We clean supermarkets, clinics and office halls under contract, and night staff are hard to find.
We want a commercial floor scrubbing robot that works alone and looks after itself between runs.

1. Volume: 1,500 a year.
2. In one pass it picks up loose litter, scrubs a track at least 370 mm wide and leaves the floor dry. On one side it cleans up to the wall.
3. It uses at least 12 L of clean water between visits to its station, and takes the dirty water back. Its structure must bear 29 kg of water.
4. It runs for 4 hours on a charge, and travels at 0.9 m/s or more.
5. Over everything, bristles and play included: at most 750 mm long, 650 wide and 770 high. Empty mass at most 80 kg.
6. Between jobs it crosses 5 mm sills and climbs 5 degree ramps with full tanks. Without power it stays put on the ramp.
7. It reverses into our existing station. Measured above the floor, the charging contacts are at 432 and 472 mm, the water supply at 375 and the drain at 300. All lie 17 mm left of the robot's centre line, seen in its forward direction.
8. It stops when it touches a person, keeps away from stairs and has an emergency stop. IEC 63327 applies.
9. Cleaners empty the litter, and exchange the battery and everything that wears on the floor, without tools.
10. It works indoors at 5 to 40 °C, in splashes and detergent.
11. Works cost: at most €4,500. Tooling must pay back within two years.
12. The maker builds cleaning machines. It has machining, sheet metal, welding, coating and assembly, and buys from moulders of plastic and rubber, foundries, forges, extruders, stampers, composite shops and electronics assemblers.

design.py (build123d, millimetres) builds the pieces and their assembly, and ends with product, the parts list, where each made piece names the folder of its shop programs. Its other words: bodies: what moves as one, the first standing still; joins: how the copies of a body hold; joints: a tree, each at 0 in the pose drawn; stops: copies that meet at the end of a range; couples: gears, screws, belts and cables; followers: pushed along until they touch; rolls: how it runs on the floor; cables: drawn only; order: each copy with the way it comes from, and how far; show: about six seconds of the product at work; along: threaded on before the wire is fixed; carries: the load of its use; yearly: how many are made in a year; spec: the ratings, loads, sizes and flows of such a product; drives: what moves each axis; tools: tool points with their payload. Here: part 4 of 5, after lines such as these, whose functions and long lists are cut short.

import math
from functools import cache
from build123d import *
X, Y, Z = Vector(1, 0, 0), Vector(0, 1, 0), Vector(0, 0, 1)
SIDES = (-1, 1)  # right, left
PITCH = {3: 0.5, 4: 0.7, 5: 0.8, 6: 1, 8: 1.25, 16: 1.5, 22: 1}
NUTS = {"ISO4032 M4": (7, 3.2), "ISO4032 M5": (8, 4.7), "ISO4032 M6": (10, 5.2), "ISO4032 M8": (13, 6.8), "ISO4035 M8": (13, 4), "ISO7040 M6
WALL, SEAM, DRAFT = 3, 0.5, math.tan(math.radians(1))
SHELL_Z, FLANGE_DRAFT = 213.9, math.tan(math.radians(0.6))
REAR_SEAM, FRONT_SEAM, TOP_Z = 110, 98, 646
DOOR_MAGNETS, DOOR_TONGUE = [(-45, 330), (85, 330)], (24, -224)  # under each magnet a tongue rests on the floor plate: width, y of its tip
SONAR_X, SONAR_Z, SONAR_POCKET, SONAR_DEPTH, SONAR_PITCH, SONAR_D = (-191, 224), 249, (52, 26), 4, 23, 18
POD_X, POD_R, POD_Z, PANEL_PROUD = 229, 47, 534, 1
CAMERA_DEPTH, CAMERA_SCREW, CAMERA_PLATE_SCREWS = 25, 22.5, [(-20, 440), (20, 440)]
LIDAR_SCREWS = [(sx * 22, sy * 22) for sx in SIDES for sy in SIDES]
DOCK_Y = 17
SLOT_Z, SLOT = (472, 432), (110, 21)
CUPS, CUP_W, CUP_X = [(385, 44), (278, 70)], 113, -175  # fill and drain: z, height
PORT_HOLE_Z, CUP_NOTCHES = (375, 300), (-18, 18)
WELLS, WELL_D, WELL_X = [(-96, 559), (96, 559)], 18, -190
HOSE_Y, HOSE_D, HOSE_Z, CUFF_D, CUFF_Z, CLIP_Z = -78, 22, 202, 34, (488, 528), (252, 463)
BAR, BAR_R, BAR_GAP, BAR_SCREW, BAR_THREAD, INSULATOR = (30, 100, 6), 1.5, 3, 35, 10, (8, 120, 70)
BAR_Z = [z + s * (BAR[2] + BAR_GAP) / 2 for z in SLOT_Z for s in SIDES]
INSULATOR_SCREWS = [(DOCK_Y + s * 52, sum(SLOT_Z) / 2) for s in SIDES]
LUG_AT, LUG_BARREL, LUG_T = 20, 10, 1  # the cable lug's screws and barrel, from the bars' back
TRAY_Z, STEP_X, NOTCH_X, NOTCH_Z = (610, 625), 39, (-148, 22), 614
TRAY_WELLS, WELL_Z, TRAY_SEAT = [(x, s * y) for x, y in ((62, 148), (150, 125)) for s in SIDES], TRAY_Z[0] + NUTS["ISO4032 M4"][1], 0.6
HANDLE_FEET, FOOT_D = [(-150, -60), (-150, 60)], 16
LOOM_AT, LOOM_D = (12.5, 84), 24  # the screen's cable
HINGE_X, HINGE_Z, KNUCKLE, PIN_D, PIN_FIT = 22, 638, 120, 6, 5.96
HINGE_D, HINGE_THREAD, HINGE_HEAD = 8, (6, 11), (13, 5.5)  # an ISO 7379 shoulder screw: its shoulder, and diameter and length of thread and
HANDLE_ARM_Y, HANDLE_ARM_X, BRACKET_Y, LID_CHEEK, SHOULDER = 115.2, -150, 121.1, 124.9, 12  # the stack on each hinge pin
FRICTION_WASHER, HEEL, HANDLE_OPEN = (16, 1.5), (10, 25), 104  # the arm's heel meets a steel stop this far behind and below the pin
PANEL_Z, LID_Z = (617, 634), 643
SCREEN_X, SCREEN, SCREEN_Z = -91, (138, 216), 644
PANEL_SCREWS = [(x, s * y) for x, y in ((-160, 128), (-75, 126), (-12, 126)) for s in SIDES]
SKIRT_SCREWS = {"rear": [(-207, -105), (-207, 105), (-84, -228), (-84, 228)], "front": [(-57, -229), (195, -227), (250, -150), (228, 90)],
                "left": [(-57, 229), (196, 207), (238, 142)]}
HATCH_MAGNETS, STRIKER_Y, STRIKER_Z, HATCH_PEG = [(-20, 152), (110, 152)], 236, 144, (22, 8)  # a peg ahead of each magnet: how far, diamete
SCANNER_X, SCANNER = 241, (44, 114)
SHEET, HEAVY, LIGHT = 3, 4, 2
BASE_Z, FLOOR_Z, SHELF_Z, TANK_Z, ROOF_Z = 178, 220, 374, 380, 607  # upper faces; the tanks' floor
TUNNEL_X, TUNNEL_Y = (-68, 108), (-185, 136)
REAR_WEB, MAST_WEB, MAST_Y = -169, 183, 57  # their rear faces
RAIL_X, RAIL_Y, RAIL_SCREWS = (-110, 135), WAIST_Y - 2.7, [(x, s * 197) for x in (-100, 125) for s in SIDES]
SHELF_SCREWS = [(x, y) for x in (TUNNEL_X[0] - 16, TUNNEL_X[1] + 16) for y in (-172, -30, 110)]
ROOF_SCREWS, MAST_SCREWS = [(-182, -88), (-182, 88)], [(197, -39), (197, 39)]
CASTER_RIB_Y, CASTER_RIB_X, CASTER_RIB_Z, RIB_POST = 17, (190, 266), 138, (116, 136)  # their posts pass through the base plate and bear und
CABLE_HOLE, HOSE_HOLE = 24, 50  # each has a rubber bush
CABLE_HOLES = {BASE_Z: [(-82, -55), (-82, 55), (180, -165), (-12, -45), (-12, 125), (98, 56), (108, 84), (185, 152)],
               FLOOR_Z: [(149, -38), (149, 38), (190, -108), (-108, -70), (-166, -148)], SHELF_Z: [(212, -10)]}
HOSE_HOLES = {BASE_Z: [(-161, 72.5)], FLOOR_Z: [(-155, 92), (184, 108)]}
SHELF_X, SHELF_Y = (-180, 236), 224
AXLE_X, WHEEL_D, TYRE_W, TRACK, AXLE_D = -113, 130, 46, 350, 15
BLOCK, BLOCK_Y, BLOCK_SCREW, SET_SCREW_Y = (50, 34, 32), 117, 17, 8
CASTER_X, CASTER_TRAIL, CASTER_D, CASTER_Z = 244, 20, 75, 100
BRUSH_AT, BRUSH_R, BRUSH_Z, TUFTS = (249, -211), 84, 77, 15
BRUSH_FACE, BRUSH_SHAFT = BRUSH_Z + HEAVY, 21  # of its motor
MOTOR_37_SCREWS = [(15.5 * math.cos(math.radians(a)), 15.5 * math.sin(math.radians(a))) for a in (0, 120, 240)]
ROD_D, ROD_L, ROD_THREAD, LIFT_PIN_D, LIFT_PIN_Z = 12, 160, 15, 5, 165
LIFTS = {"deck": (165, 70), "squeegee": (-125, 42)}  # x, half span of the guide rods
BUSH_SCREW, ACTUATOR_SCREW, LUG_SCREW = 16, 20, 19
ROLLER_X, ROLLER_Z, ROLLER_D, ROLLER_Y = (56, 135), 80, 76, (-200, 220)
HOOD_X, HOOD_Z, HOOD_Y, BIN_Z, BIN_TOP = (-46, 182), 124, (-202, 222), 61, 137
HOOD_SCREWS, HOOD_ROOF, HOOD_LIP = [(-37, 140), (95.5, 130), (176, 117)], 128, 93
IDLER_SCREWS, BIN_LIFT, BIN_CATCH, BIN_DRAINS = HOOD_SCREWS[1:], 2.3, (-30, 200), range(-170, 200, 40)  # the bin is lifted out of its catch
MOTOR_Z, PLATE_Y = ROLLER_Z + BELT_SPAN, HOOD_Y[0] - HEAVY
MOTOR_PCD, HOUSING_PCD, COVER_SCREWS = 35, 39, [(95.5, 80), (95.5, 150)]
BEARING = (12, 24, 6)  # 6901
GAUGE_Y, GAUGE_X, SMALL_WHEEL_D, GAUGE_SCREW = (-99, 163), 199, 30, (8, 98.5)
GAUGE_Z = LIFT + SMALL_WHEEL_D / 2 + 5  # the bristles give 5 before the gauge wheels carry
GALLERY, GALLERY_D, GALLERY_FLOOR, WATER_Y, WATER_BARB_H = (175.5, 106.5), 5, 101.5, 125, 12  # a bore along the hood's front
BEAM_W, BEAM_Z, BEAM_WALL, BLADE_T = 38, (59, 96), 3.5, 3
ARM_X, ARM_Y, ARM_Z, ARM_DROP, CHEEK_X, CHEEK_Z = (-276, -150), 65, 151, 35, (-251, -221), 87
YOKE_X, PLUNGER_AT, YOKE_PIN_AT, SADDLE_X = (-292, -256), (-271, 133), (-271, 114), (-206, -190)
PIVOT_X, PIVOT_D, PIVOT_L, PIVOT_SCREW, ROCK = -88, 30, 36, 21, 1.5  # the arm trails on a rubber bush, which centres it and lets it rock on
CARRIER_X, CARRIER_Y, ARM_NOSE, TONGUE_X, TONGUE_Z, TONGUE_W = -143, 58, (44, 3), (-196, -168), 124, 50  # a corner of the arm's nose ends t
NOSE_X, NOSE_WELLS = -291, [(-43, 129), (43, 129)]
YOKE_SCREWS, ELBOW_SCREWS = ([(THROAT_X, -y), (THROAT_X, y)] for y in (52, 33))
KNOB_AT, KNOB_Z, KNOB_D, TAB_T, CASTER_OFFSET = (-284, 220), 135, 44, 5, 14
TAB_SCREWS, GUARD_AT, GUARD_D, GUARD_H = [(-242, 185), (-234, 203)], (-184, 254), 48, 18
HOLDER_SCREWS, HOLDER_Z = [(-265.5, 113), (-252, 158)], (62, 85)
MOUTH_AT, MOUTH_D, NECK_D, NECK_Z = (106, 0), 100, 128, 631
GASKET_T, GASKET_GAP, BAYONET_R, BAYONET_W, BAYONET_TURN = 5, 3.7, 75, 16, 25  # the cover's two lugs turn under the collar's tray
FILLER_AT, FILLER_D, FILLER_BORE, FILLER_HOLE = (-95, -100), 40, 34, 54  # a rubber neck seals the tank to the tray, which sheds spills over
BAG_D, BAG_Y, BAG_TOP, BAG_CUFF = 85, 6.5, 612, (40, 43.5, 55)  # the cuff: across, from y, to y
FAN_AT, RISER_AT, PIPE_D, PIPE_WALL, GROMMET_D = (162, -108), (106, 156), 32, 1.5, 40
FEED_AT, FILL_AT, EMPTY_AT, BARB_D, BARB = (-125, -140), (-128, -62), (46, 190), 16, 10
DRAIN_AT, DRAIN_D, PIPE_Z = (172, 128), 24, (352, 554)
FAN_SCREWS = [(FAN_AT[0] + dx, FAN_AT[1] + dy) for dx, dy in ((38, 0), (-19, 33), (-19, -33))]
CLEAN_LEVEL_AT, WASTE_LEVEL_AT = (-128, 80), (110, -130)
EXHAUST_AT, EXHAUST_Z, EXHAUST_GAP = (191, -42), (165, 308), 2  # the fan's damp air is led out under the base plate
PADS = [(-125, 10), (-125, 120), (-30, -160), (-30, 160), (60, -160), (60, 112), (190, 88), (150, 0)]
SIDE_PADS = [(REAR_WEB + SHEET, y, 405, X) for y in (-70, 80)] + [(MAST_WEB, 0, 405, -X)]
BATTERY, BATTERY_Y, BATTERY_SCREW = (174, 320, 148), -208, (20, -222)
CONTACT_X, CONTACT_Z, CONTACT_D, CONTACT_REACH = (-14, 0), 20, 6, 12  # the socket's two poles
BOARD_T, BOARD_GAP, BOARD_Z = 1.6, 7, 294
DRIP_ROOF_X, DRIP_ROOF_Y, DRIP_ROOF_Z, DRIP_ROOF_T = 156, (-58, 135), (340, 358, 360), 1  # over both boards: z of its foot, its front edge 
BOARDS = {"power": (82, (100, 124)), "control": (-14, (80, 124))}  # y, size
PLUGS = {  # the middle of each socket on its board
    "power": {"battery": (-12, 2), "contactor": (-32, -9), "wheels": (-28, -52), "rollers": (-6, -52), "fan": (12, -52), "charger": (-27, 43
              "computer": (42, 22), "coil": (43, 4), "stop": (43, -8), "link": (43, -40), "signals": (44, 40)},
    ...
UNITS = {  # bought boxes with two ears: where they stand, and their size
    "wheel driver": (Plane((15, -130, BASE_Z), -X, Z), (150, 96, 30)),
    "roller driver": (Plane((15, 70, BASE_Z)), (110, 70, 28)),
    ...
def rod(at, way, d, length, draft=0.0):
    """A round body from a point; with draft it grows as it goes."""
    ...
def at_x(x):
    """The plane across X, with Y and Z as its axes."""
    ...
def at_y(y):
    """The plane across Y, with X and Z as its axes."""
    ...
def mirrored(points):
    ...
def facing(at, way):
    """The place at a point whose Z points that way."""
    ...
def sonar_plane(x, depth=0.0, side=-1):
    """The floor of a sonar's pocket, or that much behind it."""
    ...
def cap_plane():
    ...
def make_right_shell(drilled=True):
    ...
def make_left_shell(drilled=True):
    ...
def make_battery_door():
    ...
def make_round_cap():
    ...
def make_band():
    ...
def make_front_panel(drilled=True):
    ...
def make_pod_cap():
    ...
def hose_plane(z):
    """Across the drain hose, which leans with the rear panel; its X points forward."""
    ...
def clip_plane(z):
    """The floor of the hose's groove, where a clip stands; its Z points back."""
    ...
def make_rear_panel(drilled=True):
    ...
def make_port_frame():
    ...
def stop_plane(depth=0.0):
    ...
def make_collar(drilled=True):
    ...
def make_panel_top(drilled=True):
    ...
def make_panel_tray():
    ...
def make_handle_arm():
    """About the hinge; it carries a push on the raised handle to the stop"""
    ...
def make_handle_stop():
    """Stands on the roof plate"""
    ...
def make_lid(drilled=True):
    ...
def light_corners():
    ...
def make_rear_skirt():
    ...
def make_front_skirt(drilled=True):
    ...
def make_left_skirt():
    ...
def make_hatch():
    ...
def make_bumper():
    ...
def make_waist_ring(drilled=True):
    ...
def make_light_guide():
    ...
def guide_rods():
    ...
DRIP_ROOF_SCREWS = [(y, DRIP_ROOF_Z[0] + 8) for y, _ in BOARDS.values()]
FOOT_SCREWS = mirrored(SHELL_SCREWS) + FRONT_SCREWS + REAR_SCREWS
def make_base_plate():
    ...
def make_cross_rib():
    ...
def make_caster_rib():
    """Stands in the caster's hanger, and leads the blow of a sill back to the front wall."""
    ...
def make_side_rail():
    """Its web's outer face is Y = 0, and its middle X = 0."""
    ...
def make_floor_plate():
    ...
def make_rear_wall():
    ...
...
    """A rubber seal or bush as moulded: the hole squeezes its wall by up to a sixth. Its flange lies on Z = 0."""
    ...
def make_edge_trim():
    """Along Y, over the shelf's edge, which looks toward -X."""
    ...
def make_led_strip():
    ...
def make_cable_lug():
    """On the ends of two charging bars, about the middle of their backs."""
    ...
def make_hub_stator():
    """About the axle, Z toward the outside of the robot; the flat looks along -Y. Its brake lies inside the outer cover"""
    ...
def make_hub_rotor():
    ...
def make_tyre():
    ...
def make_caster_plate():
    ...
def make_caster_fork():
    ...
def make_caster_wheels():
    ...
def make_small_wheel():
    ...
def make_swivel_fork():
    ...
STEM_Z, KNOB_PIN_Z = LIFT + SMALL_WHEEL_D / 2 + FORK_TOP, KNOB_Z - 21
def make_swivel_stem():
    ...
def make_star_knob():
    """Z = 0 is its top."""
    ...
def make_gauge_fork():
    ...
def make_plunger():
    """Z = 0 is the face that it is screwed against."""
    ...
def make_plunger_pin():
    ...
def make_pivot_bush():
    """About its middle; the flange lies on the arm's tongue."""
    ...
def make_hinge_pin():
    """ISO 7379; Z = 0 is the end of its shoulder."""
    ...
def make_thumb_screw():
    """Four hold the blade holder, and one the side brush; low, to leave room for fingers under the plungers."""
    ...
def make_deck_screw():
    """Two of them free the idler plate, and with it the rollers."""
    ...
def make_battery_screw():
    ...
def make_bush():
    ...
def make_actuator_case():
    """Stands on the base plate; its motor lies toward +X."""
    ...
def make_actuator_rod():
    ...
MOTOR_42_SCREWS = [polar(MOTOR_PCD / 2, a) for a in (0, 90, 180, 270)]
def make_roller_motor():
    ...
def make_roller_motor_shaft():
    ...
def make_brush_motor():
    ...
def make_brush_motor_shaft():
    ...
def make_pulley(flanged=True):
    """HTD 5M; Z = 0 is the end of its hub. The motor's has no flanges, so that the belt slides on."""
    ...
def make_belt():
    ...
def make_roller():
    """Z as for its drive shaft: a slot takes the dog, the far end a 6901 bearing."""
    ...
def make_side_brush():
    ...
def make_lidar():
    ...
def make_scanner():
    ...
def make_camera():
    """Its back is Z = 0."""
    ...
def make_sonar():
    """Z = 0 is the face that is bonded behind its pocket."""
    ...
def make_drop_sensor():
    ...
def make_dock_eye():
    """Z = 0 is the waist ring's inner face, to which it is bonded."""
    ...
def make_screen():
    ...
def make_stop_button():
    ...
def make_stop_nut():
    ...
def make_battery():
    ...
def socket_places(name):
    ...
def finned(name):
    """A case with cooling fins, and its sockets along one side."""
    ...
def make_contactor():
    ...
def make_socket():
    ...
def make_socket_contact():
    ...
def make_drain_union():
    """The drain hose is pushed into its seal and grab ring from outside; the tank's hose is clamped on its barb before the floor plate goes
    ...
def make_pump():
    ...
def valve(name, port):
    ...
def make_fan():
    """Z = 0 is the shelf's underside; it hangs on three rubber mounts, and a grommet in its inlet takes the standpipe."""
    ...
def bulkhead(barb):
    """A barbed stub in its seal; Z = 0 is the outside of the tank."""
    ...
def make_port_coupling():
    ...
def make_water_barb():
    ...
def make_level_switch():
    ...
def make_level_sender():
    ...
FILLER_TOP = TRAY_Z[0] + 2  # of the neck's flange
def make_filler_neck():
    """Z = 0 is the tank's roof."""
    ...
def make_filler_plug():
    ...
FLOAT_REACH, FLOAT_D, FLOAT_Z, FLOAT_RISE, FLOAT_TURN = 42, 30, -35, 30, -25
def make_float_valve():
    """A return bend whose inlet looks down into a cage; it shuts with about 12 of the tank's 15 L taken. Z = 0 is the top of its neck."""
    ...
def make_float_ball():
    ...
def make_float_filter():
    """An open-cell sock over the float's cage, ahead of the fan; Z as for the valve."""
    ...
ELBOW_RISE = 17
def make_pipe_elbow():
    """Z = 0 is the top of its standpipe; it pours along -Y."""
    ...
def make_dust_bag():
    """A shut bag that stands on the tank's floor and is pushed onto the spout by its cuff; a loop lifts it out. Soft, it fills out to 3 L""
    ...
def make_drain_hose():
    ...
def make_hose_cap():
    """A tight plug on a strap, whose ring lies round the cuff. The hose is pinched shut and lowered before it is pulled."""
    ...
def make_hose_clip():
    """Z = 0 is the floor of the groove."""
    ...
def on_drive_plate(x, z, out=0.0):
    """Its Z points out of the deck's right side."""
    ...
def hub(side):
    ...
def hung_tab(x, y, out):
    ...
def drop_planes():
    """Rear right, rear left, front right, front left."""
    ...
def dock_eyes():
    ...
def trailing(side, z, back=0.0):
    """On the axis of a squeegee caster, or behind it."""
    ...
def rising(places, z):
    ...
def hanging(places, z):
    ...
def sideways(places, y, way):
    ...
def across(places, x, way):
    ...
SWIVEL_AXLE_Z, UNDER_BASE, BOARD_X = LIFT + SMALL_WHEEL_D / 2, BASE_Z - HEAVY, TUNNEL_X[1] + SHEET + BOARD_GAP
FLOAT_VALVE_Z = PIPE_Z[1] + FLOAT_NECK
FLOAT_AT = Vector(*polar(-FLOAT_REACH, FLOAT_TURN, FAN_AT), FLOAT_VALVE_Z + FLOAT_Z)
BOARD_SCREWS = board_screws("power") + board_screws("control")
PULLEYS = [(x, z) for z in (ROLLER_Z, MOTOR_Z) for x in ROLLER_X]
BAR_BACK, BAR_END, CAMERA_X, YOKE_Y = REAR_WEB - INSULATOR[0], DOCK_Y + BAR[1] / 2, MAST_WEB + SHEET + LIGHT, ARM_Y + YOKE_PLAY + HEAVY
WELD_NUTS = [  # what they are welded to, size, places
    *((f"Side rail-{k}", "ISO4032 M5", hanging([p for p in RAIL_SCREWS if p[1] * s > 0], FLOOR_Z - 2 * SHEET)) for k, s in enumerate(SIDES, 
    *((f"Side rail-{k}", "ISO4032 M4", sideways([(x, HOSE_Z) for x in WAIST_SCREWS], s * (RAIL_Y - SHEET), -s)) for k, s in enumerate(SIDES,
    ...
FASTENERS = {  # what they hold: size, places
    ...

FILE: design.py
    "boards": ("ISO7380 M3x6", across(BOARD_SCREWS, BOARD_X + BOARD_T, 1)),
    "drip roof": ("ISO7380 M3x4", across(DRIP_ROOF_SCREWS, TUNNEL_X[1] + SHEET + DRIP_ROOF_T, 1)),
    "fan": ("ISO7380 M4x10", rising(FAN_SCREWS, SHELF_Z)),
    "shelf": ("ISO7380 M5x12", rising(SHELF_SCREWS, SHELF_Z)),
    "bars": ("ISO7380 M3x16", across([(DOCK_Y + s * BAR_SCREW, z) for z in BAR_Z for s in SIDES], REAR_WEB, 1)),
    "insulator": ("ISO7380 M3x12", across(INSULATOR_SCREWS, BAR_BACK, -1)),
    "lugs": ("ISO7380 M3x8", sideways([(BAR_BACK - LUG_AT, z) for z in BAR_Z], BAR_END + LUG_T, 1)),
    **{f"camera {k}": ("ISO7380 M3x6", [facing(plane.from_local_coords((s * CAMERA_SCREW, 0, -LIGHT)), -plane.z_dir) for s in SIDES]) for k, plane in enumerate(camera_planes(), 1)},
    "camera plate": ("ISO7380 M3x6", across(CAMERA_PLATE_SCREWS, CAMERA_X, 1)),
    "mast": ("ISO7380 M5x12", rising(MAST_SCREWS, ROOF_Z)),
    "rear panel": ("ISO7380 M5x25", across(WELLS, WELL_X, -1)),
    "shell": ("SEMS M4x12", hanging(FOOT_SCREWS, SHELL_Z - 23 * FLANGE_DRAFT)),  # a spanner reaches them through the waist slot
    "roof": ("ISO7380 M5x16", rising(ROOF_SCREWS, TRAY_Z[0])),
    "tray": ("ISO7380 M4x8", rising(TRAY_WELLS, WELL_Z + TRAY_SEAT)),
    "lidar": ("ISO4762 M3x10", rising([(POD_X + x, y) for x, y in LIDAR_SCREWS], TOP_Z + WALL + 4)),
    "skirt": ("TAPPING 4.2x13", hanging(sum(SKIRT_SCREWS.values(), []), UNDER_BASE)),
    "handle": ("TAPPING 4.2x13", hanging(PANEL_SCREWS, PANEL_Z[1] - WALL)),
    "deck rods": ("ISO7380 M6x16", hanging(guide_rods()[:2], HOOD_Z - 5)),
    "deck lug": ("ISO7380 M4x8", rising([(LIFTS["deck"][0], s * LUG_SCREW) for s in SIDES], HOOD_Z + LIGHT)),
    "gauge wheels": ("ISO7380 M4x8", across([(y + s * GAUGE_SCREW[0], GAUGE_SCREW[1]) for y in GAUGE_Y for s in SIDES], HOOD_X[1] + 2, 1)),
    **{f"gallery {s}": ("ISO4026 M6x6", sideways([GALLERY], y - s * SEAM, s)) for y, s in zip(HOOD_Y, SIDES)},  # plugs, with thread sealant
    "drive plate": ("ISO7380 M5x12", [on_drive_plate(*p) for p in HOOD_SCREWS]),
    "stubs": ("ISO7380 M6x12", [facing((x, HOOD_Y[1] + HEAVY, ROLLER_Z), Y) for x in ROLLER_X]),
    "housings": ("ISO7380 M3x8", [on_drive_plate(*p, 3 + RETAINER_T) for p in housing_screws()]),
    "roller motors": ("ISO4762 M4x10", [on_drive_plate(*p) for p in motor_screws()]),
    "pulleys": ("ISO4026 M4x6", [on_drive_plate(x + FLAT_R + 6, z, 13) * Rot(0, 90, 0) for x, z in PULLEYS]),
    "pulleys across": ("ISO4026 M4x6", [on_drive_plate(x, z + 10, 13) * Rot(-90, 0, 0) for x, z in PULLEYS]),
    "belt cover": ("ISO7380 M4x6", [on_drive_plate(*p, LIGHT) for p in COVER_SCREWS]),
    "arm rods": ("ISO7380 M6x16", hanging(guide_rods()[2:], ARM_Z - TAB_T)),
    "pivot": ("ISO4762 M8x50", hanging([(PIVOT_X, 0)], PIVOT_Z - PIVOT_L / 2)),
    "pivot bush": ("ISO7380 M5x8", rising(PIVOT_SCREWS, TONGUE_Z + SHEET)),
    "arm lug": ("ISO7380 M3x6", rising([(LIFTS["squeegee"][0], s * LUG_SCREW) for s in SIDES], ARM_Z + LIGHT)),
    "nose": ("ISO7380 M3x6", across(NOSE_WELLS, ARM_X[0] - LIGHT, -1)),
    "beam": ("ISO7380 M5x12", rising(YOKE_SCREWS, ELBOW_Z)),
    "elbow": ("ISO7380 M3x5", rising(ELBOW_SCREWS, ELBOW_Z + LIGHT)),
    "tabs": ("ISO7380 M5x12", rising(mirrored(TAB_SCREWS), BEAM_Z[1] + TAB_T)),
    "guards": ("ISO10642 M5x30", rising(mirrored([GUARD_AT]), BEAM_Z[1] + GUARD_H + 1)),
}


def screws(size):
    return [place * screw(size) for given, places in FASTENERS.values() if given == size for place in places]


def screw_name(size):
    kind, thread = size.split()
    return {"ISO7380": "Screw", "ISO4762": "Cap screw", "ISO4026": "Set screw", "ISO10642": "Sunk screw", "TAPPING": "Tapping screw",
            "SEMS": "Hex screw", "ISO4032": "Weld nut", "ISO4035": "Thin nut", "ISO7040": "Lock nut"}[kind] + " " + thread


def holding(*groups):
    """The names of the screws that hold these."""
    names, counts = {}, {}
    for group, (size, places) in FASTENERS.items():
        first = counts.get(size, 0)
        counts[size] = first + len(places)
        names[group] = [f"{screw_name(size)}-{k + 1}" for k in range(first, counts[size])]
    return [name for group in groups for name in names[group]]


def nuts_on(*pieces):
    return holding(*(k for k, (piece, _, _) in enumerate(WELD_NUTS) if piece in pieces))


def copies(piece, last=1, first=1):
    return [f"{piece}-{k}" for k in range(first, last + 1)]


def one(*pieces, number=1):
    return [f"{piece}-{number}" for piece in pieces]


def each(places, piece):
    return [place * piece for place in places]


# ---------------------------------------------------------------- where cables and hoses end: a point, and the way out of it

XT60_H, XT30_H, XH_H, PH_H = 15, 10, 7, 6  # sockets' heights


def plug(board, name, tall=XH_H, pin=(0, 0)):
    u, v = (a + b for a, b in zip(PLUGS[board][name], pin))
    return Vector(BOARD_X + BOARD_T + tall, BOARDS[board][0] + u, BOARD_Z + v), X


def on_plane(plane, at, way):
    return plane.from_local_coords(at), plane.from_local_coords(way) - plane.origin


def on_unit(name, at, way):
    return on_plane(UNITS[name][0], at, way)


def unit_socket(name, k):
    _, wide, high = UNITS[name][1]
    return on_unit(name, (socket_places(name)[k], -wide / 2 - 3, high / 2 - 4), -Y)


def unit_top(name, x=0.0, y=0.0):
    return on_unit(name, (x, y, UNITS[name][1][2]), Z)


def valve_port(name, side, port):
    return on_unit(name, (side * UNITS[name][1][0] / 2, 0, port / 2 + 6), X * side)


def under_tank(at, down=20):
    return Vector(*at, TANK_Z - down), -Z


def run(d, finish, start, end, *corners, body="frame", carried=0, bend=3.5):
    """A cable or hose round corners; its start and that many of them move with the body."""
    points = [Vector(start[0]), *map(Vector, corners), Vector(end[0])]
    points[1] = points[0] + start[1] * (points[1] - points[0]).dot(start[1])
    points[-2] = points[-1] + end[1] * (points[-2] - points[-1]).dot(end[1])
    legs = [b - a for a, b in zip(points, points[1:])]
    wanted = [0] + [bend * d * math.tan(math.radians(a.get_angle(b)) / 2) for a, b in zip(legs, legs[1:])] + [0]
    room = [min(1, (leg.length - 1) / (a + b)) for leg, a, b in zip(legs, wanted, wanted[1:])]
    way = [[body, points[0], start[1]]]
    for k, (a, b) in enumerate(zip(legs, legs[1:]), 1):
        cut, on = wanted[k] * min(room[k - 1:k + 1]), body if k <= carried else "frame"
        way += [[on, points[k] - a.normalized() * cut, a.normalized()], [on, points[k] + b.normalized() * cut, b.normalized()]]
    way.append(["frame", points[-1], -end[1]])
    return {"d": d, "finish": finish, "through": [[on, [round(c, 2) for c in at], [round(c, 3) for c in heading]] for on, at, heading in way]}


def twin(start, end, *corners):
    """The two wires of a switch, side by side."""
    shifts = [Vector(0.5, 0.5, 0.6) * s for s in SIDES]
    return [run(1.8, colour, (by + start[0], start[1]), (by + end[0], end[1]), *(by + p for p in corners), bend=6) for by, colour in zip(shifts, (RED, BLACK))]


if __name__ == "__main__":
    deck_x, arm_x = (x for x, _ in LIFTS.values())
    lifts = [Pos(deck_x, 0, BASE_Z), Pos(arm_x, 0, BASE_Z) * Rot(0, 0, 180)]
    caster, brush_drive = Pos(CASTER_X, 0, CASTER_Z), Pos(*BRUSH_AT, BRUSH_FACE) * Rot(180, 0, 0)
    rollers = [on_drive_plate(x, ROLLER_Z) for x in ROLLER_X]
    motors = [on_drive_plate(x, MOTOR_Z, -HEAVY) for x in ROLLER_X]
    stubs = [on_drive_plate(x, ROLLER_Z, PLATE_Y - HOOD_Y[1]) for x in ROLLER_X]
    bearings = [place * Pos(0, 0, z) for place, stub in zip(rollers, stubs) for z in (-9, -3)] + [stub * Pos(0, 0, 2) for stub in stubs]
    tank_top, unit = ROOF_Z - SHEET, {name: plane.location for name, (plane, _) in UNITS.items()}
    sender, switch, drain = facing((*CLEAN_LEVEL_AT, TANK_Z), -Z), Pos(*WASTE_LEVEL_AT, tank_top), facing((*DRAIN_AT, TANK_Z), -Z)
    barbs = hanging([FEED_AT, FILL_AT, EMPTY_AT], TANK_Z)
    plungers = [facing((PLUNGER_AT[0], s * (YOKE_Y + NUTS["ISO4035 M8"][1]), PLUNGER_AT[1]), Y * s) for s in SIDES]
    on_hinge = lambda y: [facing((HINGE_X, s * y, HINGE_Z), Y * s) for s in SIDES]
    ports = [Plane((CUP_X + LIGHT, DOCK_Y, z), way, -X).location for z, way in zip(PORT_HOLE_Z, (-Z, Y))]
    assembly = Compound(children=[
        make_base_plate(),  # Base plate-1
        *each([Pos(sum(RAIL_X) / 2, s * RAIL_Y, BASE_Z) * Rot(0, 0, 90 + 90 * s) for s in SIDES], make_side_rail()),  # Side rail
        *each([Pos(AXLE_X, s * BLOCK_Y, UNDER_BASE) for s in SIDES], make_wheel_hanger()),  # Wheel hanger
        Pos(CASTER_X, 0, UNDER_BASE) * Rot(0, 0, 90) * make_caster_hanger(),  # Caster hanger-1
        make_cross_rib(),  # Cross rib-1
        *each([Pos(0, s * CASTER_RIB_Y) for s in SIDES], make_caster_rib()),  # Caster rib
        Pos(*BRUSH_AT, BRUSH_Z) * make_brush_bracket(),  # Brush bracket-1
        *each([hung_tab(p.origin.X, p.origin.Y, p.z_dir) for p in drop_planes()], make_drop_tab()),  # Drop tab
        *each([hung_tab(x + HATCH_PEG[0] / 2, STRIKER_Y, Y) for x, _ in HATCH_MAGNETS], make_hatch_striker()),  # Hatch striker
        make_floor_plate(),  # Floor plate-1
        make_rear_wall(),  # Rear wall-1
        make_front_wall(),  # Front wall-1
        make_drip_roof(),  # Drip roof-1
        make_shelf(),  # Shelf-1
        make_rear_upright(),  # Rear upright-1
        make_mast(),  # Mast-1
        make_roof_plate(),  # Roof plate-1
        make_lidar_seat(),  # Lidar seat-1
        *each([Pos(HINGE_X, s * BRACKET_Y, ROOF_Z) * Rot(0, 0, 90 - 90 * s) for s in SIDES], make_hinge_bracket()),  # Hinge bracket
        *each([Pos(0, s * HANDLE_ARM_Y) for s in SIDES], make_handle_stop()),  # Handle stop
        *each(on_hinge(BRACKET_Y - FRICTION_WASHER[1]) + on_hinge(BRACKET_Y + SHEET), sleeve(FRICTION_WASHER[0], HINGE_D + 0.4, 0, FRICTION_WASHER[1])),  # Friction washer
        *each([place for z, at in CABLE_HOLES.items() for place in rising(at, z)], top_hat(CABLE_HOLE, CABLE_HOLE - 4, 2, 6)),  # Cable bush
        *each(hanging(HOSE_HOLES[BASE_Z], UNDER_BASE) + rising(HOSE_HOLES[FLOOR_Z], FLOOR_Z), top_hat(HOSE_HOLE, HOSE_HOLE - 4, 2, 6)),  # Hose bush
        *each([Pos(SHELF_X[0], 108, SHELF_Z), Pos(LOOM_AT[0], SHELF_Y, SHELF_Z) * Rot(0, 0, -90)], make_edge_trim()),  # Edge trim

        *each([Pos(AXLE_X, s * BLOCK_Y, WHEEL_D / 2) for s in SIDES], make_axle_block()),  # Axle block
        *each(map(hub, SIDES), make_hub_stator()),  # Hub stator
        *each(map(hub, SIDES), make_hub_rotor()),  # Hub rotor
        *each(map(hub, SIDES), make_tyre()),  # Tyre
        caster * make_caster_plate(),  # Caster plate-1
        caster * make_caster_fork(),  # Caster fork-1
        facing((CASTER_X - CASTER_TRAIL, 0, CASTER_D / 2), Y) * make_caster_wheels(),  # Caster wheels-1
        brush_drive * make_brush_motor(),  # Brush motor-1
        brush_drive * make_brush_motor_shaft(),  # Brush motor shaft-1
        Pos(*BRUSH_AT) * make_side_brush(),  # Side brush-1

        *each([Pos(x, y, BASE_Z) for x, y in guide_rods()], make_bush()),  # Linear bush
        *each([Pos(x, y, z) for (x, y), z in zip(guide_rods(), (HOOD_Z, HOOD_Z, ARM_Z, ARM_Z))], make_guide_rod()),  # Guide rod
        *each(lifts, make_actuator_case()),  # Actuator
        *each(lifts, make_actuator_rod()),  # Actuator rod
        *each([facing((x - 10, 0, LIFT_PIN_Z), X) for x in (deck_x, arm_x)], spring_pin(LIFT_PIN_D, 20)),  # Lift pin
        Pos(deck_x, 0, HOOD_Z) * make_deck_lug(),  # Deck lug-1
        Pos(arm_x, 0, ARM_Z) * make_squeegee_lug(),  # Squeegee lug-1

        make_hood(),  # Deck hood-1
        make_drive_plate(),  # Drive plate-1
        make_idler_plate(),  # Idler plate-1
        *each([facing((x, HOOD_Y[1] + HEAVY, z), Y) for x, z in IDLER_SCREWS], make_deck_screw()),  # Deck screw
        at_y(PLATE_Y).location * make_belt_cover(),  # Belt cover-1
        *each(rollers, make_bearing_housing()),  # Bearing housing
        *each([place * Pos(0, 0, 3) for place in rollers], make_bearing_retainer()),  # Bearing retainer
        *each(rollers, make_drive_shaft()),  # Drive shaft
        *each([place * facing((-12, 0, DOG_Z), X) for place in rollers], spring_pin(4, 24)),  # Dog pin
        *each(stubs, make_idler_stub()),  # Idler stub
        *each(bearings, sleeve(15.8, BEARING[0], 0, BEARING[2])),  # Bearing inner ring
        *each(bearings, sleeve(BEARING[1], 16.4, 0, BEARING[2])),  # Bearing outer ring
        *each(rollers, make_roller()),  # Roller brush
        *each(motors, make_roller_motor()),  # Roller motor
        *each(motors, make_roller_motor_shaft()),  # Roller motor shaft
        *each([on_drive_plate(x, z, 3) for x, z in PULLEYS[:2]], make_pulley()),  # Pulley
        *each([on_drive_plate(x, z, 3) for x, z in PULLEYS[2:]], make_pulley(flanged=False)),  # Motor pulley
        *each([place * Pos(0, 0, 8.5) for place in rollers], make_belt()),  # Belt
        make_litter_bin(),  # Litter bin-1
        Pos(GALLERY[0], WATER_Y, HOOD_Z) * make_water_barb(),  # Water barb-1
        *each([Pos(GAUGE_X, y, GAUGE_Z) for y in GAUGE_Y], make_gauge_fork()),  # Gauge fork
        *each([facing((GAUGE_X, y, GAUGE_Z), Y) for y in GAUGE_Y], make_small_wheel()),  # Gauge wheel

        make_carrier(),  # Carrier-1
        Pos(PIVOT_X, 0, PIVOT_Z) * make_pivot_bush(),  # Pivot bush-1
        Pos(PIVOT_X, 0, PIVOT_Z) * sleeve(16, 8.2, -PIVOT_L / 2, PIVOT_L / 2),  # Pivot sleeve-1
        make_arm_tongue(),  # Arm tongue-1
        make_squeegee_arm(),  # Squeegee arm-1
        make_arm_cover(),  # Arm cover-1
        make_arm_saddle(),  # Arm saddle-1
        make_nose_cover(),  # Nose cover-1
        make_yoke(),  # Yoke-1
        make_suction_elbow(),  # Suction elbow-1
        *each(plungers, make_plunger()),  # Index plunger
        *each(plungers, make_plunger_pin()),  # Plunger pin
        *each([place for s in SIDES for place in sideways([YOKE_PIN_AT], s * YOKE_Y, -s)], stack((PIN_D, 0, 8))),  # Yoke pin
        make_beam(),  # Squeegee beam-1
        make_blade_holder(),  # Blade holder-1
        *each(rising(mirrored(HOLDER_SCREWS), BEAM_Z[1] - HEAVY), sleeve(5, 4, -6, 0)),  # Insert
        *each(rising(mirrored(HOLDER_SCREWS), BEAM_Z[1]) + hanging([BRUSH_AT], BRUSH_Z - 24), make_thumb_screw()),  # Thumb screw
        make_rear_blade(),  # Rear blade-1
        make_front_blade(),  # Front blade-1
        *each(end_blade_places(), make_end_blade()),  # End blade
        *each([Pos(trailing(-1, BEAM_Z[1] + TAB_T)) * Rot(180, 0, 0), Pos(trailing(1, BEAM_Z[1]))], make_caster_tab()),  # Caster tab
        *each([Pos(trailing(s, STEM_Z)) for s in SIDES], make_swivel_stem()),  # Swivel stem
        *each([Pos(trailing(s, SWIVEL_AXLE_Z, CASTER_OFFSET)) for s in SIDES], make_swivel_fork()),  # Swivel fork
        *each([facing(trailing(s, SWIVEL_AXLE_Z, CASTER_OFFSET), Y) for s in SIDES], make_small_wheel()),  # Swivel wheel
        *each([Pos(trailing(s, KNOB_Z)) for s in SIDES], make_star_knob()),  # Star knob
        *each([facing(trailing(s, KNOB_PIN_Z, 10), X) for s in SIDES], spring_pin(3, 20)),  # Knob pin
        *each(rising(mirrored([GUARD_AT]), BEAM_Z[1]), make_guard_hub()),  # Guard hub
        *each(rising(mirrored([GUARD_AT]), BEAM_Z[1] + 0.6), make_guard_roller()),  # Guard roller

        make_clean_tank(),  # Clean tank-1
        make_waste_tank(),  # Waste tank-1
        *each(rising(PADS, SHELF_Z), make_tank_pad()),  # Tank pad
        *each([Plane((x, y, z), Y, way).location for x, y, z, way in SIDE_PADS], make_side_pad()),  # Side pad
        *each(hanging([FAN_AT, RISER_AT], TANK_Z) + rising([EXHAUST_AT], FLOOR_Z) + rising([FAN_AT], SHELF_Z - SHEET - 8), top_hat(GROMMET_D, PIPE_D - 1)),  # Tank grommet
        *each(rising([FAN_AT, RISER_AT], PIPE_Z[0]), make_standpipe()),  # Standpipe
        Pos(*FAN_AT, FLOAT_VALVE_Z) * Rot(0, 0, FLOAT_TURN) * make_float_valve(),  # Float valve-1
        Pos(FLOAT_AT) * make_float_ball(),  # Float ball-1
        Pos(FLOAT_AT.X, FLOAT_AT.Y, FLOAT_VALVE_Z) * make_float_filter(),  # Float filter-1
        *each([Pos(*RISER_AT, PIPE_Z[1]), Pos(*EXHAUST_AT, EXHAUST_Z[0]) * Rot(0, 180, 0)], make_pipe_elbow()),  # Pipe elbow
        Pos(*EXHAUST_AT, EXHAUST_Z[0]) * make_exhaust_pipe(),  # Exhaust pipe-1
        Pos(*EXHAUST_AT, EXHAUST_Z[1] + EXHAUST_GAP / 2) * sleeve(PIPE_D + 5, PIPE_D - 1.5, -14, 14),  # Exhaust sleeve-1
        facing((RISER_AT[0], RISER_AT[1] - 20, PIPE_Z[1] + ELBOW_RISE), -Y) * make_spout(),  # Spout-1
        Pos(MOUTH_AT[0], BAG_Y) * make_dust_bag(),  # Dust bag-1
        facing((MOUTH_AT[0], 0, PIPE_Z[1] + ELBOW_RISE), Y) * sleeve(BAG_CUFF[0], PIPE_D - 1, *BAG_CUFF[1:]),  # Dust bag cuff-1
        Pos(*MOUTH_AT, NECK_Z) * make_tank_cover(),  # Tank cover-1
        Pos(*MOUTH_AT, NECK_Z + GASKET_GAP - GASKET_T) * make_cover_gasket(),  # Cover gasket-1
        Pos(*FILLER_AT, tank_top) * make_filler_neck(),  # Filler neck-1
        Pos(*FILLER_AT, FILLER_TOP) * make_filler_plug(),  # Filler plug-1
        sender * make_level_sender(),  # Level sender-1
        sender * top_hat(BARB_D, BARB),  # Level sender seal-1
        switch * make_level_switch(),  # Level switch-1
        switch * top_hat(BARB_D, BARB),  # Level switch seal-1
        *each(barbs, bulkhead(BARB)),  # Tank barb
        *each(barbs, top_hat(BARB_D, BARB)),  # Tank barb seal
        drain * bulkhead(HOSE_D - 4),  # Drain barb-1
        drain * top_hat(DRAIN_D, HOSE_D - 4),  # Drain barb seal-1
        ports[0] * make_port_coupling(),  # Port coupling-1
        ports[1] * make_port_coupling(),  # Drain spout-1
        *each(ports, sleeve(21, BARB_D, LIGHT, LIGHT + 5)),  # Port coupling nut
        Pos(*FAN_AT, SHELF_Z - SHEET) * make_fan(),  # Vacuum fan-1
        unit["pump"] * make_pump(),  # Pump-1
        unit["water valve"] * valve("water valve", 6),  # Water valve-1
        unit["drain valve"] * valve("drain valve", BARB),  # Drain valve-1
        unit["drain union"] * make_drain_union(),  # Drain union-1
        make_drain_hose(),  # Drain hose-1
        hose_plane(CUFF_Z[0]).location * make_hose_cap(),  # Hose cap-1
        *each([clip_plane(z).location for z in CLIP_Z], make_hose_clip()),  # Hose clip

        make_battery(),  # Battery-1
        Pos(*BATTERY_SCREW, FLOOR_Z + 3) * make_battery_screw(),  # Battery screw-1
        unit["socket"] * make_socket(),  # Battery socket-1
        *each([unit["socket"] * facing((x, -UNITS["socket"][1][1] / 2, CONTACT_Z), Y) for x in CONTACT_X], make_socket_contact()),  # Socket contact
        unit["contactor"] * make_contactor(),  # Contactor-1
        unit["wheel driver"] * finned("wheel driver"),  # Wheel driver-1
        unit["roller driver"] * finned("roller driver"),  # Roller driver-1
        unit["computer"] * finned("computer"),  # Computer-1
        at_x(BOARD_X).location * Pos(BOARDS["power"][0], BOARD_Z) * make_power_board(),  # Power board-1
        at_x(BOARD_X).location * Pos(BOARDS["control"][0], BOARD_Z) * make_control_board(),  # Control board-1
        *each(across(BOARD_SCREWS, TUNNEL_X[1], 1), sleeve(4.2, 3, 0, SHEET + BOARD_GAP)),  # Standoff
        make_insulator(),  # Insulator-1
        *each([Pos(BAR_BACK, DOCK_Y, z) for z in BAR_Z], make_charging_bar()),  # Charging bar
        *each([Pos(BAR_BACK, BAR_END, z) for z in SLOT_Z], make_cable_lug()),  # Cable lug
        Pos(POD_X, 0, TOP_Z + WALL) * make_lidar(),  # Top lidar-1
        Pos(SCANNER_X, 0, BASE_Z) * make_scanner(),  # Waist lidar-1
        make_camera_plate(),  # Camera plate-1
        *each([plane.location for plane in camera_planes()], make_camera()),  # Depth camera
        *each([sonar_plane(x, WALL, s).location for s in SIDES for x in SONAR_X], make_sonar()),  # Sonar
        *each([plane.location for plane in drop_planes()], make_drop_sensor()),  # Drop sensor
        *each([plane.location for plane in dock_eyes()], make_dock_eye()),  # Dock sensor
        stop_plane().location * make_stop_button(),  # Stop button-1
        stop_plane(WALL).location * make_stop_nut(),  # Stop button nut-1
        Pos(SCREEN_X, 0, SCREEN_Z - WALL) * make_screen(),  # Touchscreen-1

        make_right_shell(),  # Right shell-1
        make_left_shell(),  # Left shell-1
        make_battery_door(),  # Battery door-1
        cap_plane().location * make_round_cap(),  # Round cap-1
        make_band(),  # Band-1
        make_collar(),  # Collar-1
        make_front_panel(),  # Front panel-1
        make_pod_cap(),  # Pod cap-1
        make_rear_panel(),  # Rear panel-1
        make_port_frame(),  # Port frame-1
        make_lid(),  # Lid-1
        make_panel_top(),  # Handle top-1
        make_panel_tray(),  # Handle tray-1
        *each(rising(HANDLE_FEET, PANEL_Z[0]), rod((0, 0, 0), -Z, FOOT_D, PANEL_Z[0] - TRAY_Z[0], -0.18)),  # Handle foot
        *each([Pos(HINGE_X, s * HANDLE_ARM_Y, HINGE_Z) for s in SIDES], make_handle_arm()),  # Handle arm
        *each(on_hinge(HANDLE_ARM_Y + SHEET / 2), make_hinge_pin()),  # Hinge pin
        make_waist_ring(),  # Waist ring-1
        *each(light_corners(), make_light_guide()),  # Light guide
        make_led_strip(),  # LED strip-1
        make_rear_skirt(),  # Rear skirt-1
        make_front_skirt(),  # Front skirt-1
        make_left_skirt(),  # Left skirt-1
        make_hatch(),  # Roller hatch-1
        make_bumper(),  # Bumper edge-1
        *each([facing((x, BATTERY_Y, z), -Y) for x, z in DOOR_MAGNETS] + [facing((x, STRIKER_Y, z), Y) for x, z in HATCH_MAGNETS], stack((12, 0, 3))),  # Magnet

        *screws("ISO7040 M6"),  # Lock nut M6
        *screws("ISO10642 M5x30"),  # Sunk screw M5x30
        *screws("SEMS M4x12"),  # Hex screw M4x12
        *screws("ISO4026 M4x6"),  # Set screw M4x6
        *screws("ISO4026 M6x6"),  # Set screw M6x6
        *screws("ISO4026 M6x8"),  # Set screw M6x8
        *screws("ISO4032 M4"),  # Weld nut M4
        *screws("ISO4032 M5"),  # Weld nut M5
        *screws("ISO4032 M6"),  # Weld nut M6
        *screws("ISO4032 M8"),  # Weld nut M8
        *screws("ISO4035 M8"),  # Thin nut M8
        *screws("ISO4762 M3x10"),  # Cap screw M3x10
        *screws("ISO4762 M4x10"),  # Cap screw M4x10
        *screws("ISO4762 M6x45"),  # Cap screw M6x45
        *screws("ISO4762 M8x50"),  # Cap screw M8x50
        *screws("ISO7380 M3x4"),  # Screw M3x4
        *screws("ISO7380 M3x5"),  # Screw M3x5
        *screws("ISO7380 M3x6"),  # Screw M3x6
        *screws("ISO7380 M3x8"),  # Screw M3x8
        *screws("ISO7380 M3x12"),  # Screw M3x12
        *screws("ISO7380 M3x16"),  # Screw M3x16
        *screws("ISO7380 M4x6"),  # Screw M4x6
        *screws("ISO7380 M4x8"),  # Screw M4x8
        *screws("ISO7380 M4x10"),  # Screw M4x10
        *screws("ISO7380 M5x8"),  # Screw M5x8
        *screws("ISO7380 M5x12"),  # Screw M5x12
        *screws("ISO7380 M5x16"),  # Screw M5x16
        *screws("ISO7380 M5x25"),  # Screw M5x25
        *screws("ISO7380 M6x12"),  # Screw M6x12
        *screws("ISO7380 M6x16"),  # Screw M6x16
        *screws("TAPPING 4.2x13"),  # Tapping screw 4.2x13
    ])


def made(material, finish, *names):
    return {name: {"folder": name.lower().replace(" ", "_"), "material": material, "finish": finish} for name in names}


def bought(what, finish, material, **grams):
    """One bought unit; each keyword is one of its pieces."""
    return {name.replace("_", " "): {"bought": what, "finish": finish, "material": material, "grams": g} for name, g in grams.items()}


def thread(d, start, end, male=False):
    return {"male": male, "d": d, "pitch": PITCH[d], "from": list(start), "to": list(end)}


GLOSS, MATT, COATED, BLUE = "#1c1c1e plastic", "#161617 plastic", "#18181a paint", "#4f9be0 plastic"
PIECES = {
    **made("mild steel S235", COATED, "Base plate", "Side rail", "Wheel hanger", "Caster hanger", "Cross rib", "Brush bracket", "Drop tab", "Floor plate", "Rear wall", "Front wall", "Shelf",
           "Rear upright", "Mast", "Camera plate", "Roof plate", "Lidar seat", "Hinge bracket", "Squeegee arm", "Arm cover", "Arm saddle", "Yoke", "Caster tab",
           "Caster rib", "Hatch striker", "Handle arm", "Handle stop", "Carrier", "Arm tongue"),
    **made("stainless steel 304", "stainless steel", "Deck lug", "Squeegee lug", "Drive plate", "Idler plate", "Bearing retainer", "Drive shaft", "Idler stub", "Drip roof"),
    **made("hardened shaft steel", "chrome", "Guide rod"),
    **made("aluminium 6061-T6", "#202022 anodised", "Axle block", "Bearing housing", "Guard hub"),
    **made("aluminium 6063-T6", "#202022 anodised", "Deck hood"),
    **made("aluminium A380", COATED, "Squeegee beam"),
    **made("PC-ABS", GLOSS, "Right shell", "Left shell", "Battery door", "Round cap", "Collar", "Front panel", "Pod cap", "Lid", "Waist ring", "Rear skirt", "Front skirt", "Left skirt", "Roller hatch"),
    **made("PC-ABS", MATT, "Rear panel", "Port frame", "Handle top", "Handle tray", "Nose cover", "Tank cover"),
    **made("PC", BLUE, "Light guide"),
    **made("PP", BLUE, "Band"),
    **made("PP", MATT, "Belt cover", "Litter bin", "Suction elbow"),
    **made("PA6-GF30", MATT, "Blade holder"),
    **made("acetal (POM)", MATT, "Guard roller", "Insulator"),
    **made("HDPE", "#26303a plastic", "Clean tank"),
    **made("HDPE", "#3a3d40 plastic", "Waste tank"),
    **made("PVC", "#8a9096 plastic", "Standpipe", "Spout", "Exhaust pipe"),
    **made("rubber NR", "#4f94d8 rubber", "Rear blade", "Front blade", "End blade"),
    **made("foam", "black rubber", "Cover gasket", "Tank pad", "Side pad"),  # closed-cell EPDM; the gasket of the softest grade, 25 kPa at a quarter's squeeze
    **made("brass C360", "gold", "Charging bar"),
    **made("FR4", "green", "Power board", "Control board"),
    **bought("5 inch hub servo motor 24 V 150 W, 4 N m, 11 N m peak, with spring-applied brake 24 V 8 W, 8 N m, 1024 line encoder, sealed bearings and PU tyre", "#2a2a2c paint", "aluminium",
             Hub_stator=1700, Hub_rotor=950, Tyre=260),
    **bought("twin-wheel swivel castor 75 mm, 80 kg", COATED, "steel", Caster_plate=170, Caster_fork=260, Caster_wheels=240),
    **bought("swivel castor 30 mm with cross-drilled M8 stem and locking patch", COATED, "steel", Swivel_stem=20, Swivel_fork=25, Swivel_wheel=12),
    **bought("side-mount fixed castor 30 mm", COATED, "steel", Gauge_fork=35, Gauge_wheel=12),
    **bought("geared DC motor 37 mm, 24 V 15 W, 120 rpm, 0.8 N m", "zinc steel", "steel", Brush_motor=270, Brush_motor_shaft=15),
    **bought("geared brushless motor 42 mm, 24 V 75 W, 260 rpm, 2.2 N m", "#2a2a2c paint", "steel", Roller_motor=780, Roller_motor_shaft=20),
    **bought("self-locking linear actuator 24 V 20 W, 500 N, 10 mm/s, 50 stroke, with end switches and position sensor", "aluminium", "aluminium", Actuator=480, Actuator_rod=70),
    **bought("side brush 180, nylon tufts on a PP hub", MATT, "PA6", Side_brush=90),
    **bought("roller brush 76 x 420, nylon tufts on a PP core", "#3d4a57 plastic", "PA6", Roller_brush=480),
    **bought("flanged linear bush LMH12LUU", "steel", "steel", Linear_bush=95),
    **bought("toothed pulley HTD 5M, 16 teeth, bore 8, with flanges", "aluminium", "aluminium", Pulley=17),
    **bought("toothed pulley HTD 5M, 16 teeth, bore 8, without flanges", "aluminium", "aluminium", Motor_pulley=13),
    **bought("toothed belt HTD 220-5M-9", "black rubber", "rubber", Belt=8),
    **bought("flanged rubber torsion bush 30 x 36, bore 8: 0.4 N m a degree about its axis, 5 across it", "blackened steel", "steel", Pivot_bush=75, Pivot_sleeve=42),
    **bought("shoulder screw ISO 7379 8 x 12, M6, with nylon patch", "blackened steel", "steel", Hinge_pin=12),
    **bought("self-adhesive friction washer 8.4 x 16 x 1.5", "black rubber", "rubber EPDM", Friction_washer=0.3),
    **bought("hose barb M6 for 6 mm hose, with thread sealant", "stainless steel", "stainless steel", Water_barb=4),
    **bought("spring index plunger M8, 5 mm pin, 6 stroke, with rest position", "blackened steel", "steel", Index_plunger=15, Plunger_pin=15),
    **bought("star knob 44, M8, cross-drilled", MATT, "PA6", Star_knob=25),
    **bought("flat knurled thumb screw DIN 653 M4x12", "stainless steel", "stainless steel", Thumb_screw=6),
    **bought("flat knurled thumb screw DIN 653 M5x12", "stainless steel", "stainless steel", Deck_screw=11),
    **bought("knurled thumb screw M5x12", "stainless steel", "stainless steel", Battery_screw=14),
    **bought("tank grommet for 32 mm pipe", "black rubber", "rubber EPDM", Tank_grommet=9),
    **bought("push-on rubber sleeve for 32 mm pipe", "black rubber", "rubber EPDM", Exhaust_sleeve=11),
    **bought("ball float shut-off for 32 mm pipe", "white plastic", "PVC", Float_valve=45, Float_ball=3),
    **bought("waste pipe elbow 32 mm", "#8a9096 plastic", "PVC", Pipe_elbow=25),
    **bought("washable open-cell filter sock for a 38 mm float cage", "#c9b458 rubber", "foam", Float_filter=2),
    **bought("washable zipped mesh dust bag with rubber cuff for 32 mm pipe", "#e6e2d6 plastic", "fabric", Dust_bag=55, Dust_bag_cuff=7),
    **bought("flanged filler grommet for a 40 mm hole", "black rubber", "rubber EPDM", Filler_neck=15),
    **bought("vented tank plug 34 mm with pull tab", "#2f6fb0 rubber", "rubber EPDM", Filler_plug=10),
    **bought("push-fit union for 22 mm hose with seal, grab ring, 18 mm barb and foot", MATT, "acetal", Drain_union=22),
    **bought("float level switch 90 long, reed contact, with push-in seal", "white plastic", "PP", Level_switch=13, Level_switch_seal=2),
    **bought("float level sender 200 long, reed chain 1 to 10 kOhm, with push-in seal", "white plastic", "PP", Level_sender=30, Level_sender_seal=2),
    **bought("push-in tank connector with 10 mm barb and seal", "white plastic", "PP", Tank_barb=3, Tank_barb_seal=2),
    **bought("push-in tank connector with 18 mm barb and seal", "white plastic", "PP", Drain_barb=6, Drain_barb_seal=3),
    **bought("rubber bush for a 24 mm hole", "black rubber", "rubber EPDM", Cable_bush=2),
    **bought("rubber bush for a 50 mm hole", "black rubber", "rubber EPDM", Hose_bush=4),
    **bought("self-adhesive edge trim for 3 mm sheet", "black rubber", "rubber EPDM", Edge_trim=1),
    **bought("dock water coupling with inlet check valve", MATT, "acetal", Port_coupling=8),
    **bought("open bulkhead spout M16 with 10 mm elbow barb", MATT, "acetal", Drain_spout=6),
    **bought("bulkhead nut M16 x 1.5", MATT, "acetal", Port_coupling_nut=2),
    **bought("brushless bypass vacuum fan 24 V 250 W, 16 kPa, with driver, outlet elbow and rubber mounts", "#3a3d40 plastic", "PA6", Vacuum_fan=950),
    **bought("diaphragm pump 24 V 10 W, 0.4 L/min, with inlet strainer", "#3a3d40 plastic", "PP", Pump=260),
    **bought("solenoid valve 24 V 4 W", "#3a3d40 plastic", "PP", Water_valve=90),
    **bought("motorised ball valve 24 V 4 W, spring return, 10 mm barbs", "#2f6fb0 plastic", "PVC", Drain_valve=220),
    **bought("soft drain hose 22 mm with cuff, end insert and tethered plug", "black rubber", "rubber EPDM", Drain_hose=70, Hose_cap=15),
    **bought("push-in pipe clip 22 mm", MATT, "PA6", Hose_clip=4),
    **bought("LiFePO4 battery pack 25.6 V 52 Ah in a steel case, with protection, thermistor, 60 A fuse and main switch", "#2c4f7c paint", "steel", Battery=12000),
    **bought("blind-mate battery socket 60 A with CAN pins", MATT, "PBT", Battery_socket=60, Socket_contact=9),
    **bought("DC contactor 24 V 2 W coil, 50 A", MATT, "PBT", Contactor=140),
    **bought("dual hub servo driver 24 V, 2 x 15 A, two brake outputs 0.5 A, CAN", "#202022 anodised", "aluminium", Wheel_driver=430),
    **bought("dual brushless driver 24 V, 2 x 8 A, CAN with 120 ohm terminator", "#202022 anodised", "aluminium", Roller_driver=240),
    **bought("fanless navigation computer 12 V 15 W with inertial unit, Wi-Fi and 4G", "#202022 anodised", "aluminium", Computer=420),
    **bought("3D lidar 12 V 5 W, Ethernet", GLOSS, "aluminium", Top_lidar=200),
    **bought("2D lidar 5 V 2 W with guard", GLOSS, "ABS", Waist_lidar=140),
    **bought("depth camera 5 V 2 W, USB", "#33363a plastic", "aluminium", Depth_camera=75),
    **bought("twin ultrasonic sensor 5 V", "#56605a plastic", "ABS", Sonar=25),
    **bought("infrared drop sensor 5 V, looking down", MATT, "ABS", Drop_sensor=12),
    **bought("infrared docking receiver 5 V", "#5a1414 plastic", "PC", Dock_sensor=3),
    **bought("emergency stop button 22 mm, 2 NC contacts", "#d8282c plastic", "PA6", Stop_button=35, Stop_button_nut=2),
    **bought("10.1 inch touchscreen 12 V 6 W with its computer and loudspeaker", "#8d9094 plastic", "glass", Touchscreen=520),
    **bought("safety switch edge 25 x 13 with 8.2 kOhm end resistor", "black rubber", "rubber EPDM", Bumper_edge=220),
    **bought("side-emitting LED strip 24 V 5 W in a silicone sleeve, self-adhesive", BLUE, "silicone", LED_strip=45),
    **bought("two-hole crimp lug 2.5 mm2, M3", "tin", "copper", Cable_lug=3),
    **bought("stainless spring pin ISO 8752 5 x 20", "stainless steel", "stainless steel", Lift_pin=2),
    **bought("stainless spring pin ISO 8752 4 x 24", "stainless steel", "stainless steel", Dog_pin=1.5),
    **bought("stainless spring pin ISO 8752 3 x 20", "stainless steel", "stainless steel", Knob_pin=0.7),
    **{name: {"bought": size} for name, size in {"Yoke pin": "ISO2338 6x8", "Handle foot": "FOOT 16x7", "Insert": "INSERT M4x6", "Standoff": "STANDOFF M3x10",
                                                  "Magnet": "MAGNET 12x3", "Bearing inner ring": "BEARING 6901", "Bearing outer ring": "BEARING 6901"}.items()},  # stainless 2RS bearings with C3 clearance
    **{screw_name(size): {"bought": size, "finish": "blackened steel", "material": "stainless steel A2"} for size, _ in FASTENERS.values()},
    **{screw_name(size): {"bought": size, "finish": COATED, "material": "steel"} for _, size, _ in WELD_NUTS},
}
PIECES["Handle arm"].update(material="structural steel S355")
PIECES["Tyre"].update(finish="black rubber", material="PU")
for sealed in ("Level switch", "Level sender", "Tank barb", "Drain barb"):
    PIECES[f"{sealed} seal"].update(finish="black rubber", material="rubber EPDM")
PIECES["Dust bag cuff"].update(finish="black rubber", material="rubber EPDM")
PIECES["Hex screw M4x12"].update(bought="hexagon screw M4x12 with captive washer 12", grams=2.6)
PIECES["Socket contact"].update(finish="brass", material="brass")
THREADS = {
    "Brush motor": [thread(3, (*p, 0), (*p, -8)) for p in MOTOR_37_SCREWS],
    "Brush motor shaft": [thread(4, (0, 0, BRUSH_SHAFT), (0, 0, BRUSH_SHAFT - 12))],
    "Roller motor": [thread(4, (*p, 0), (*p, -8)) for p in MOTOR_42_SCREWS],
    "Actuator": [thread(4, (s * ACTUATOR_SCREW, 0, 0), (s * ACTUATOR_SCREW, 0, 6)) for s in SIDES],
    **dict.fromkeys(("Pulley", "Motor pulley"), [thread(4, (4, 0, 10), (11, 0, 10)), thread(4, (0, 4, 10), (0, 11, 10))]),
    "Hinge pin": [thread(HINGE_THREAD[0], (0, 0, 0), (0, 0, -HINGE_THREAD[1]), True)],
    "Hex screw M4x12": [thread(4, (0, 0, 0), (0, 0, -11), True)],
    "Water barb": [thread(6, (0, 0, 0), (0, 0, -9), True)],
    "Index plunger": [thread(8, (0, 0, 0), (0, 0, -8), True)],
    "Swivel stem": [thread(8, (0, 0, 5), (0, 0, 41), True)],
    "Star knob": [thread(8, (0, 0, -24), (0, 0, -9))],
    "Thumb screw": [thread(4, (0, 0, 0), (0, 0, -12), True)],
    "Deck screw": [thread(5, (0, 0, 0), (0, 0, -12), True)],
    "Battery screw": [thread(5, (0, 0, 0), (0, 0, -12), True)],
    "Vacuum fan": [thread(4, (x - FAN_AT[0], y - FAN_AT[1], 0), (x - FAN_AT[0], y - FAN_AT[1], -8)) for x, y in FAN_SCREWS],
    "Depth camera": [thread(3, (s * CAMERA_SCREW, 0, 0), (s * CAMERA_SCREW, 0, 6)) for s in SIDES],
    **dict.fromkeys(("Port coupling", "Drain spout"), [thread(BARB_D, (0, 0, 0), (0, 0, 10), True)]),
    "Port coupling nut": [thread(BARB_D, (0, 0, LIGHT), (0, 0, LIGHT + 5))],
    "Stop button": [thread(22, (0, 0, 0), (0, 0, -9), True)],
    "Stop button nut": [thread(22, (0, 0, 0), (0, 0, -3))],
}
for name, threads in THREADS.items():
    PIECES[name]["threads"] = threads

HANDS = ((1, -1, "right"), (2, 1, "left"))  # copy, side, name
PAIR = ((1, "rear"), (2, "front"))


def drive_bearings(ring, k):
    return copies(f"Bearing {ring} ring", 2 * k, 2 * k - 1)


def pulley(k):
    return [(copies("Pulley", 2) + copies("Motor pulley", 2))[k - 1], holding("pulleys")[k - 1], holding("pulleys across")[k - 1]]
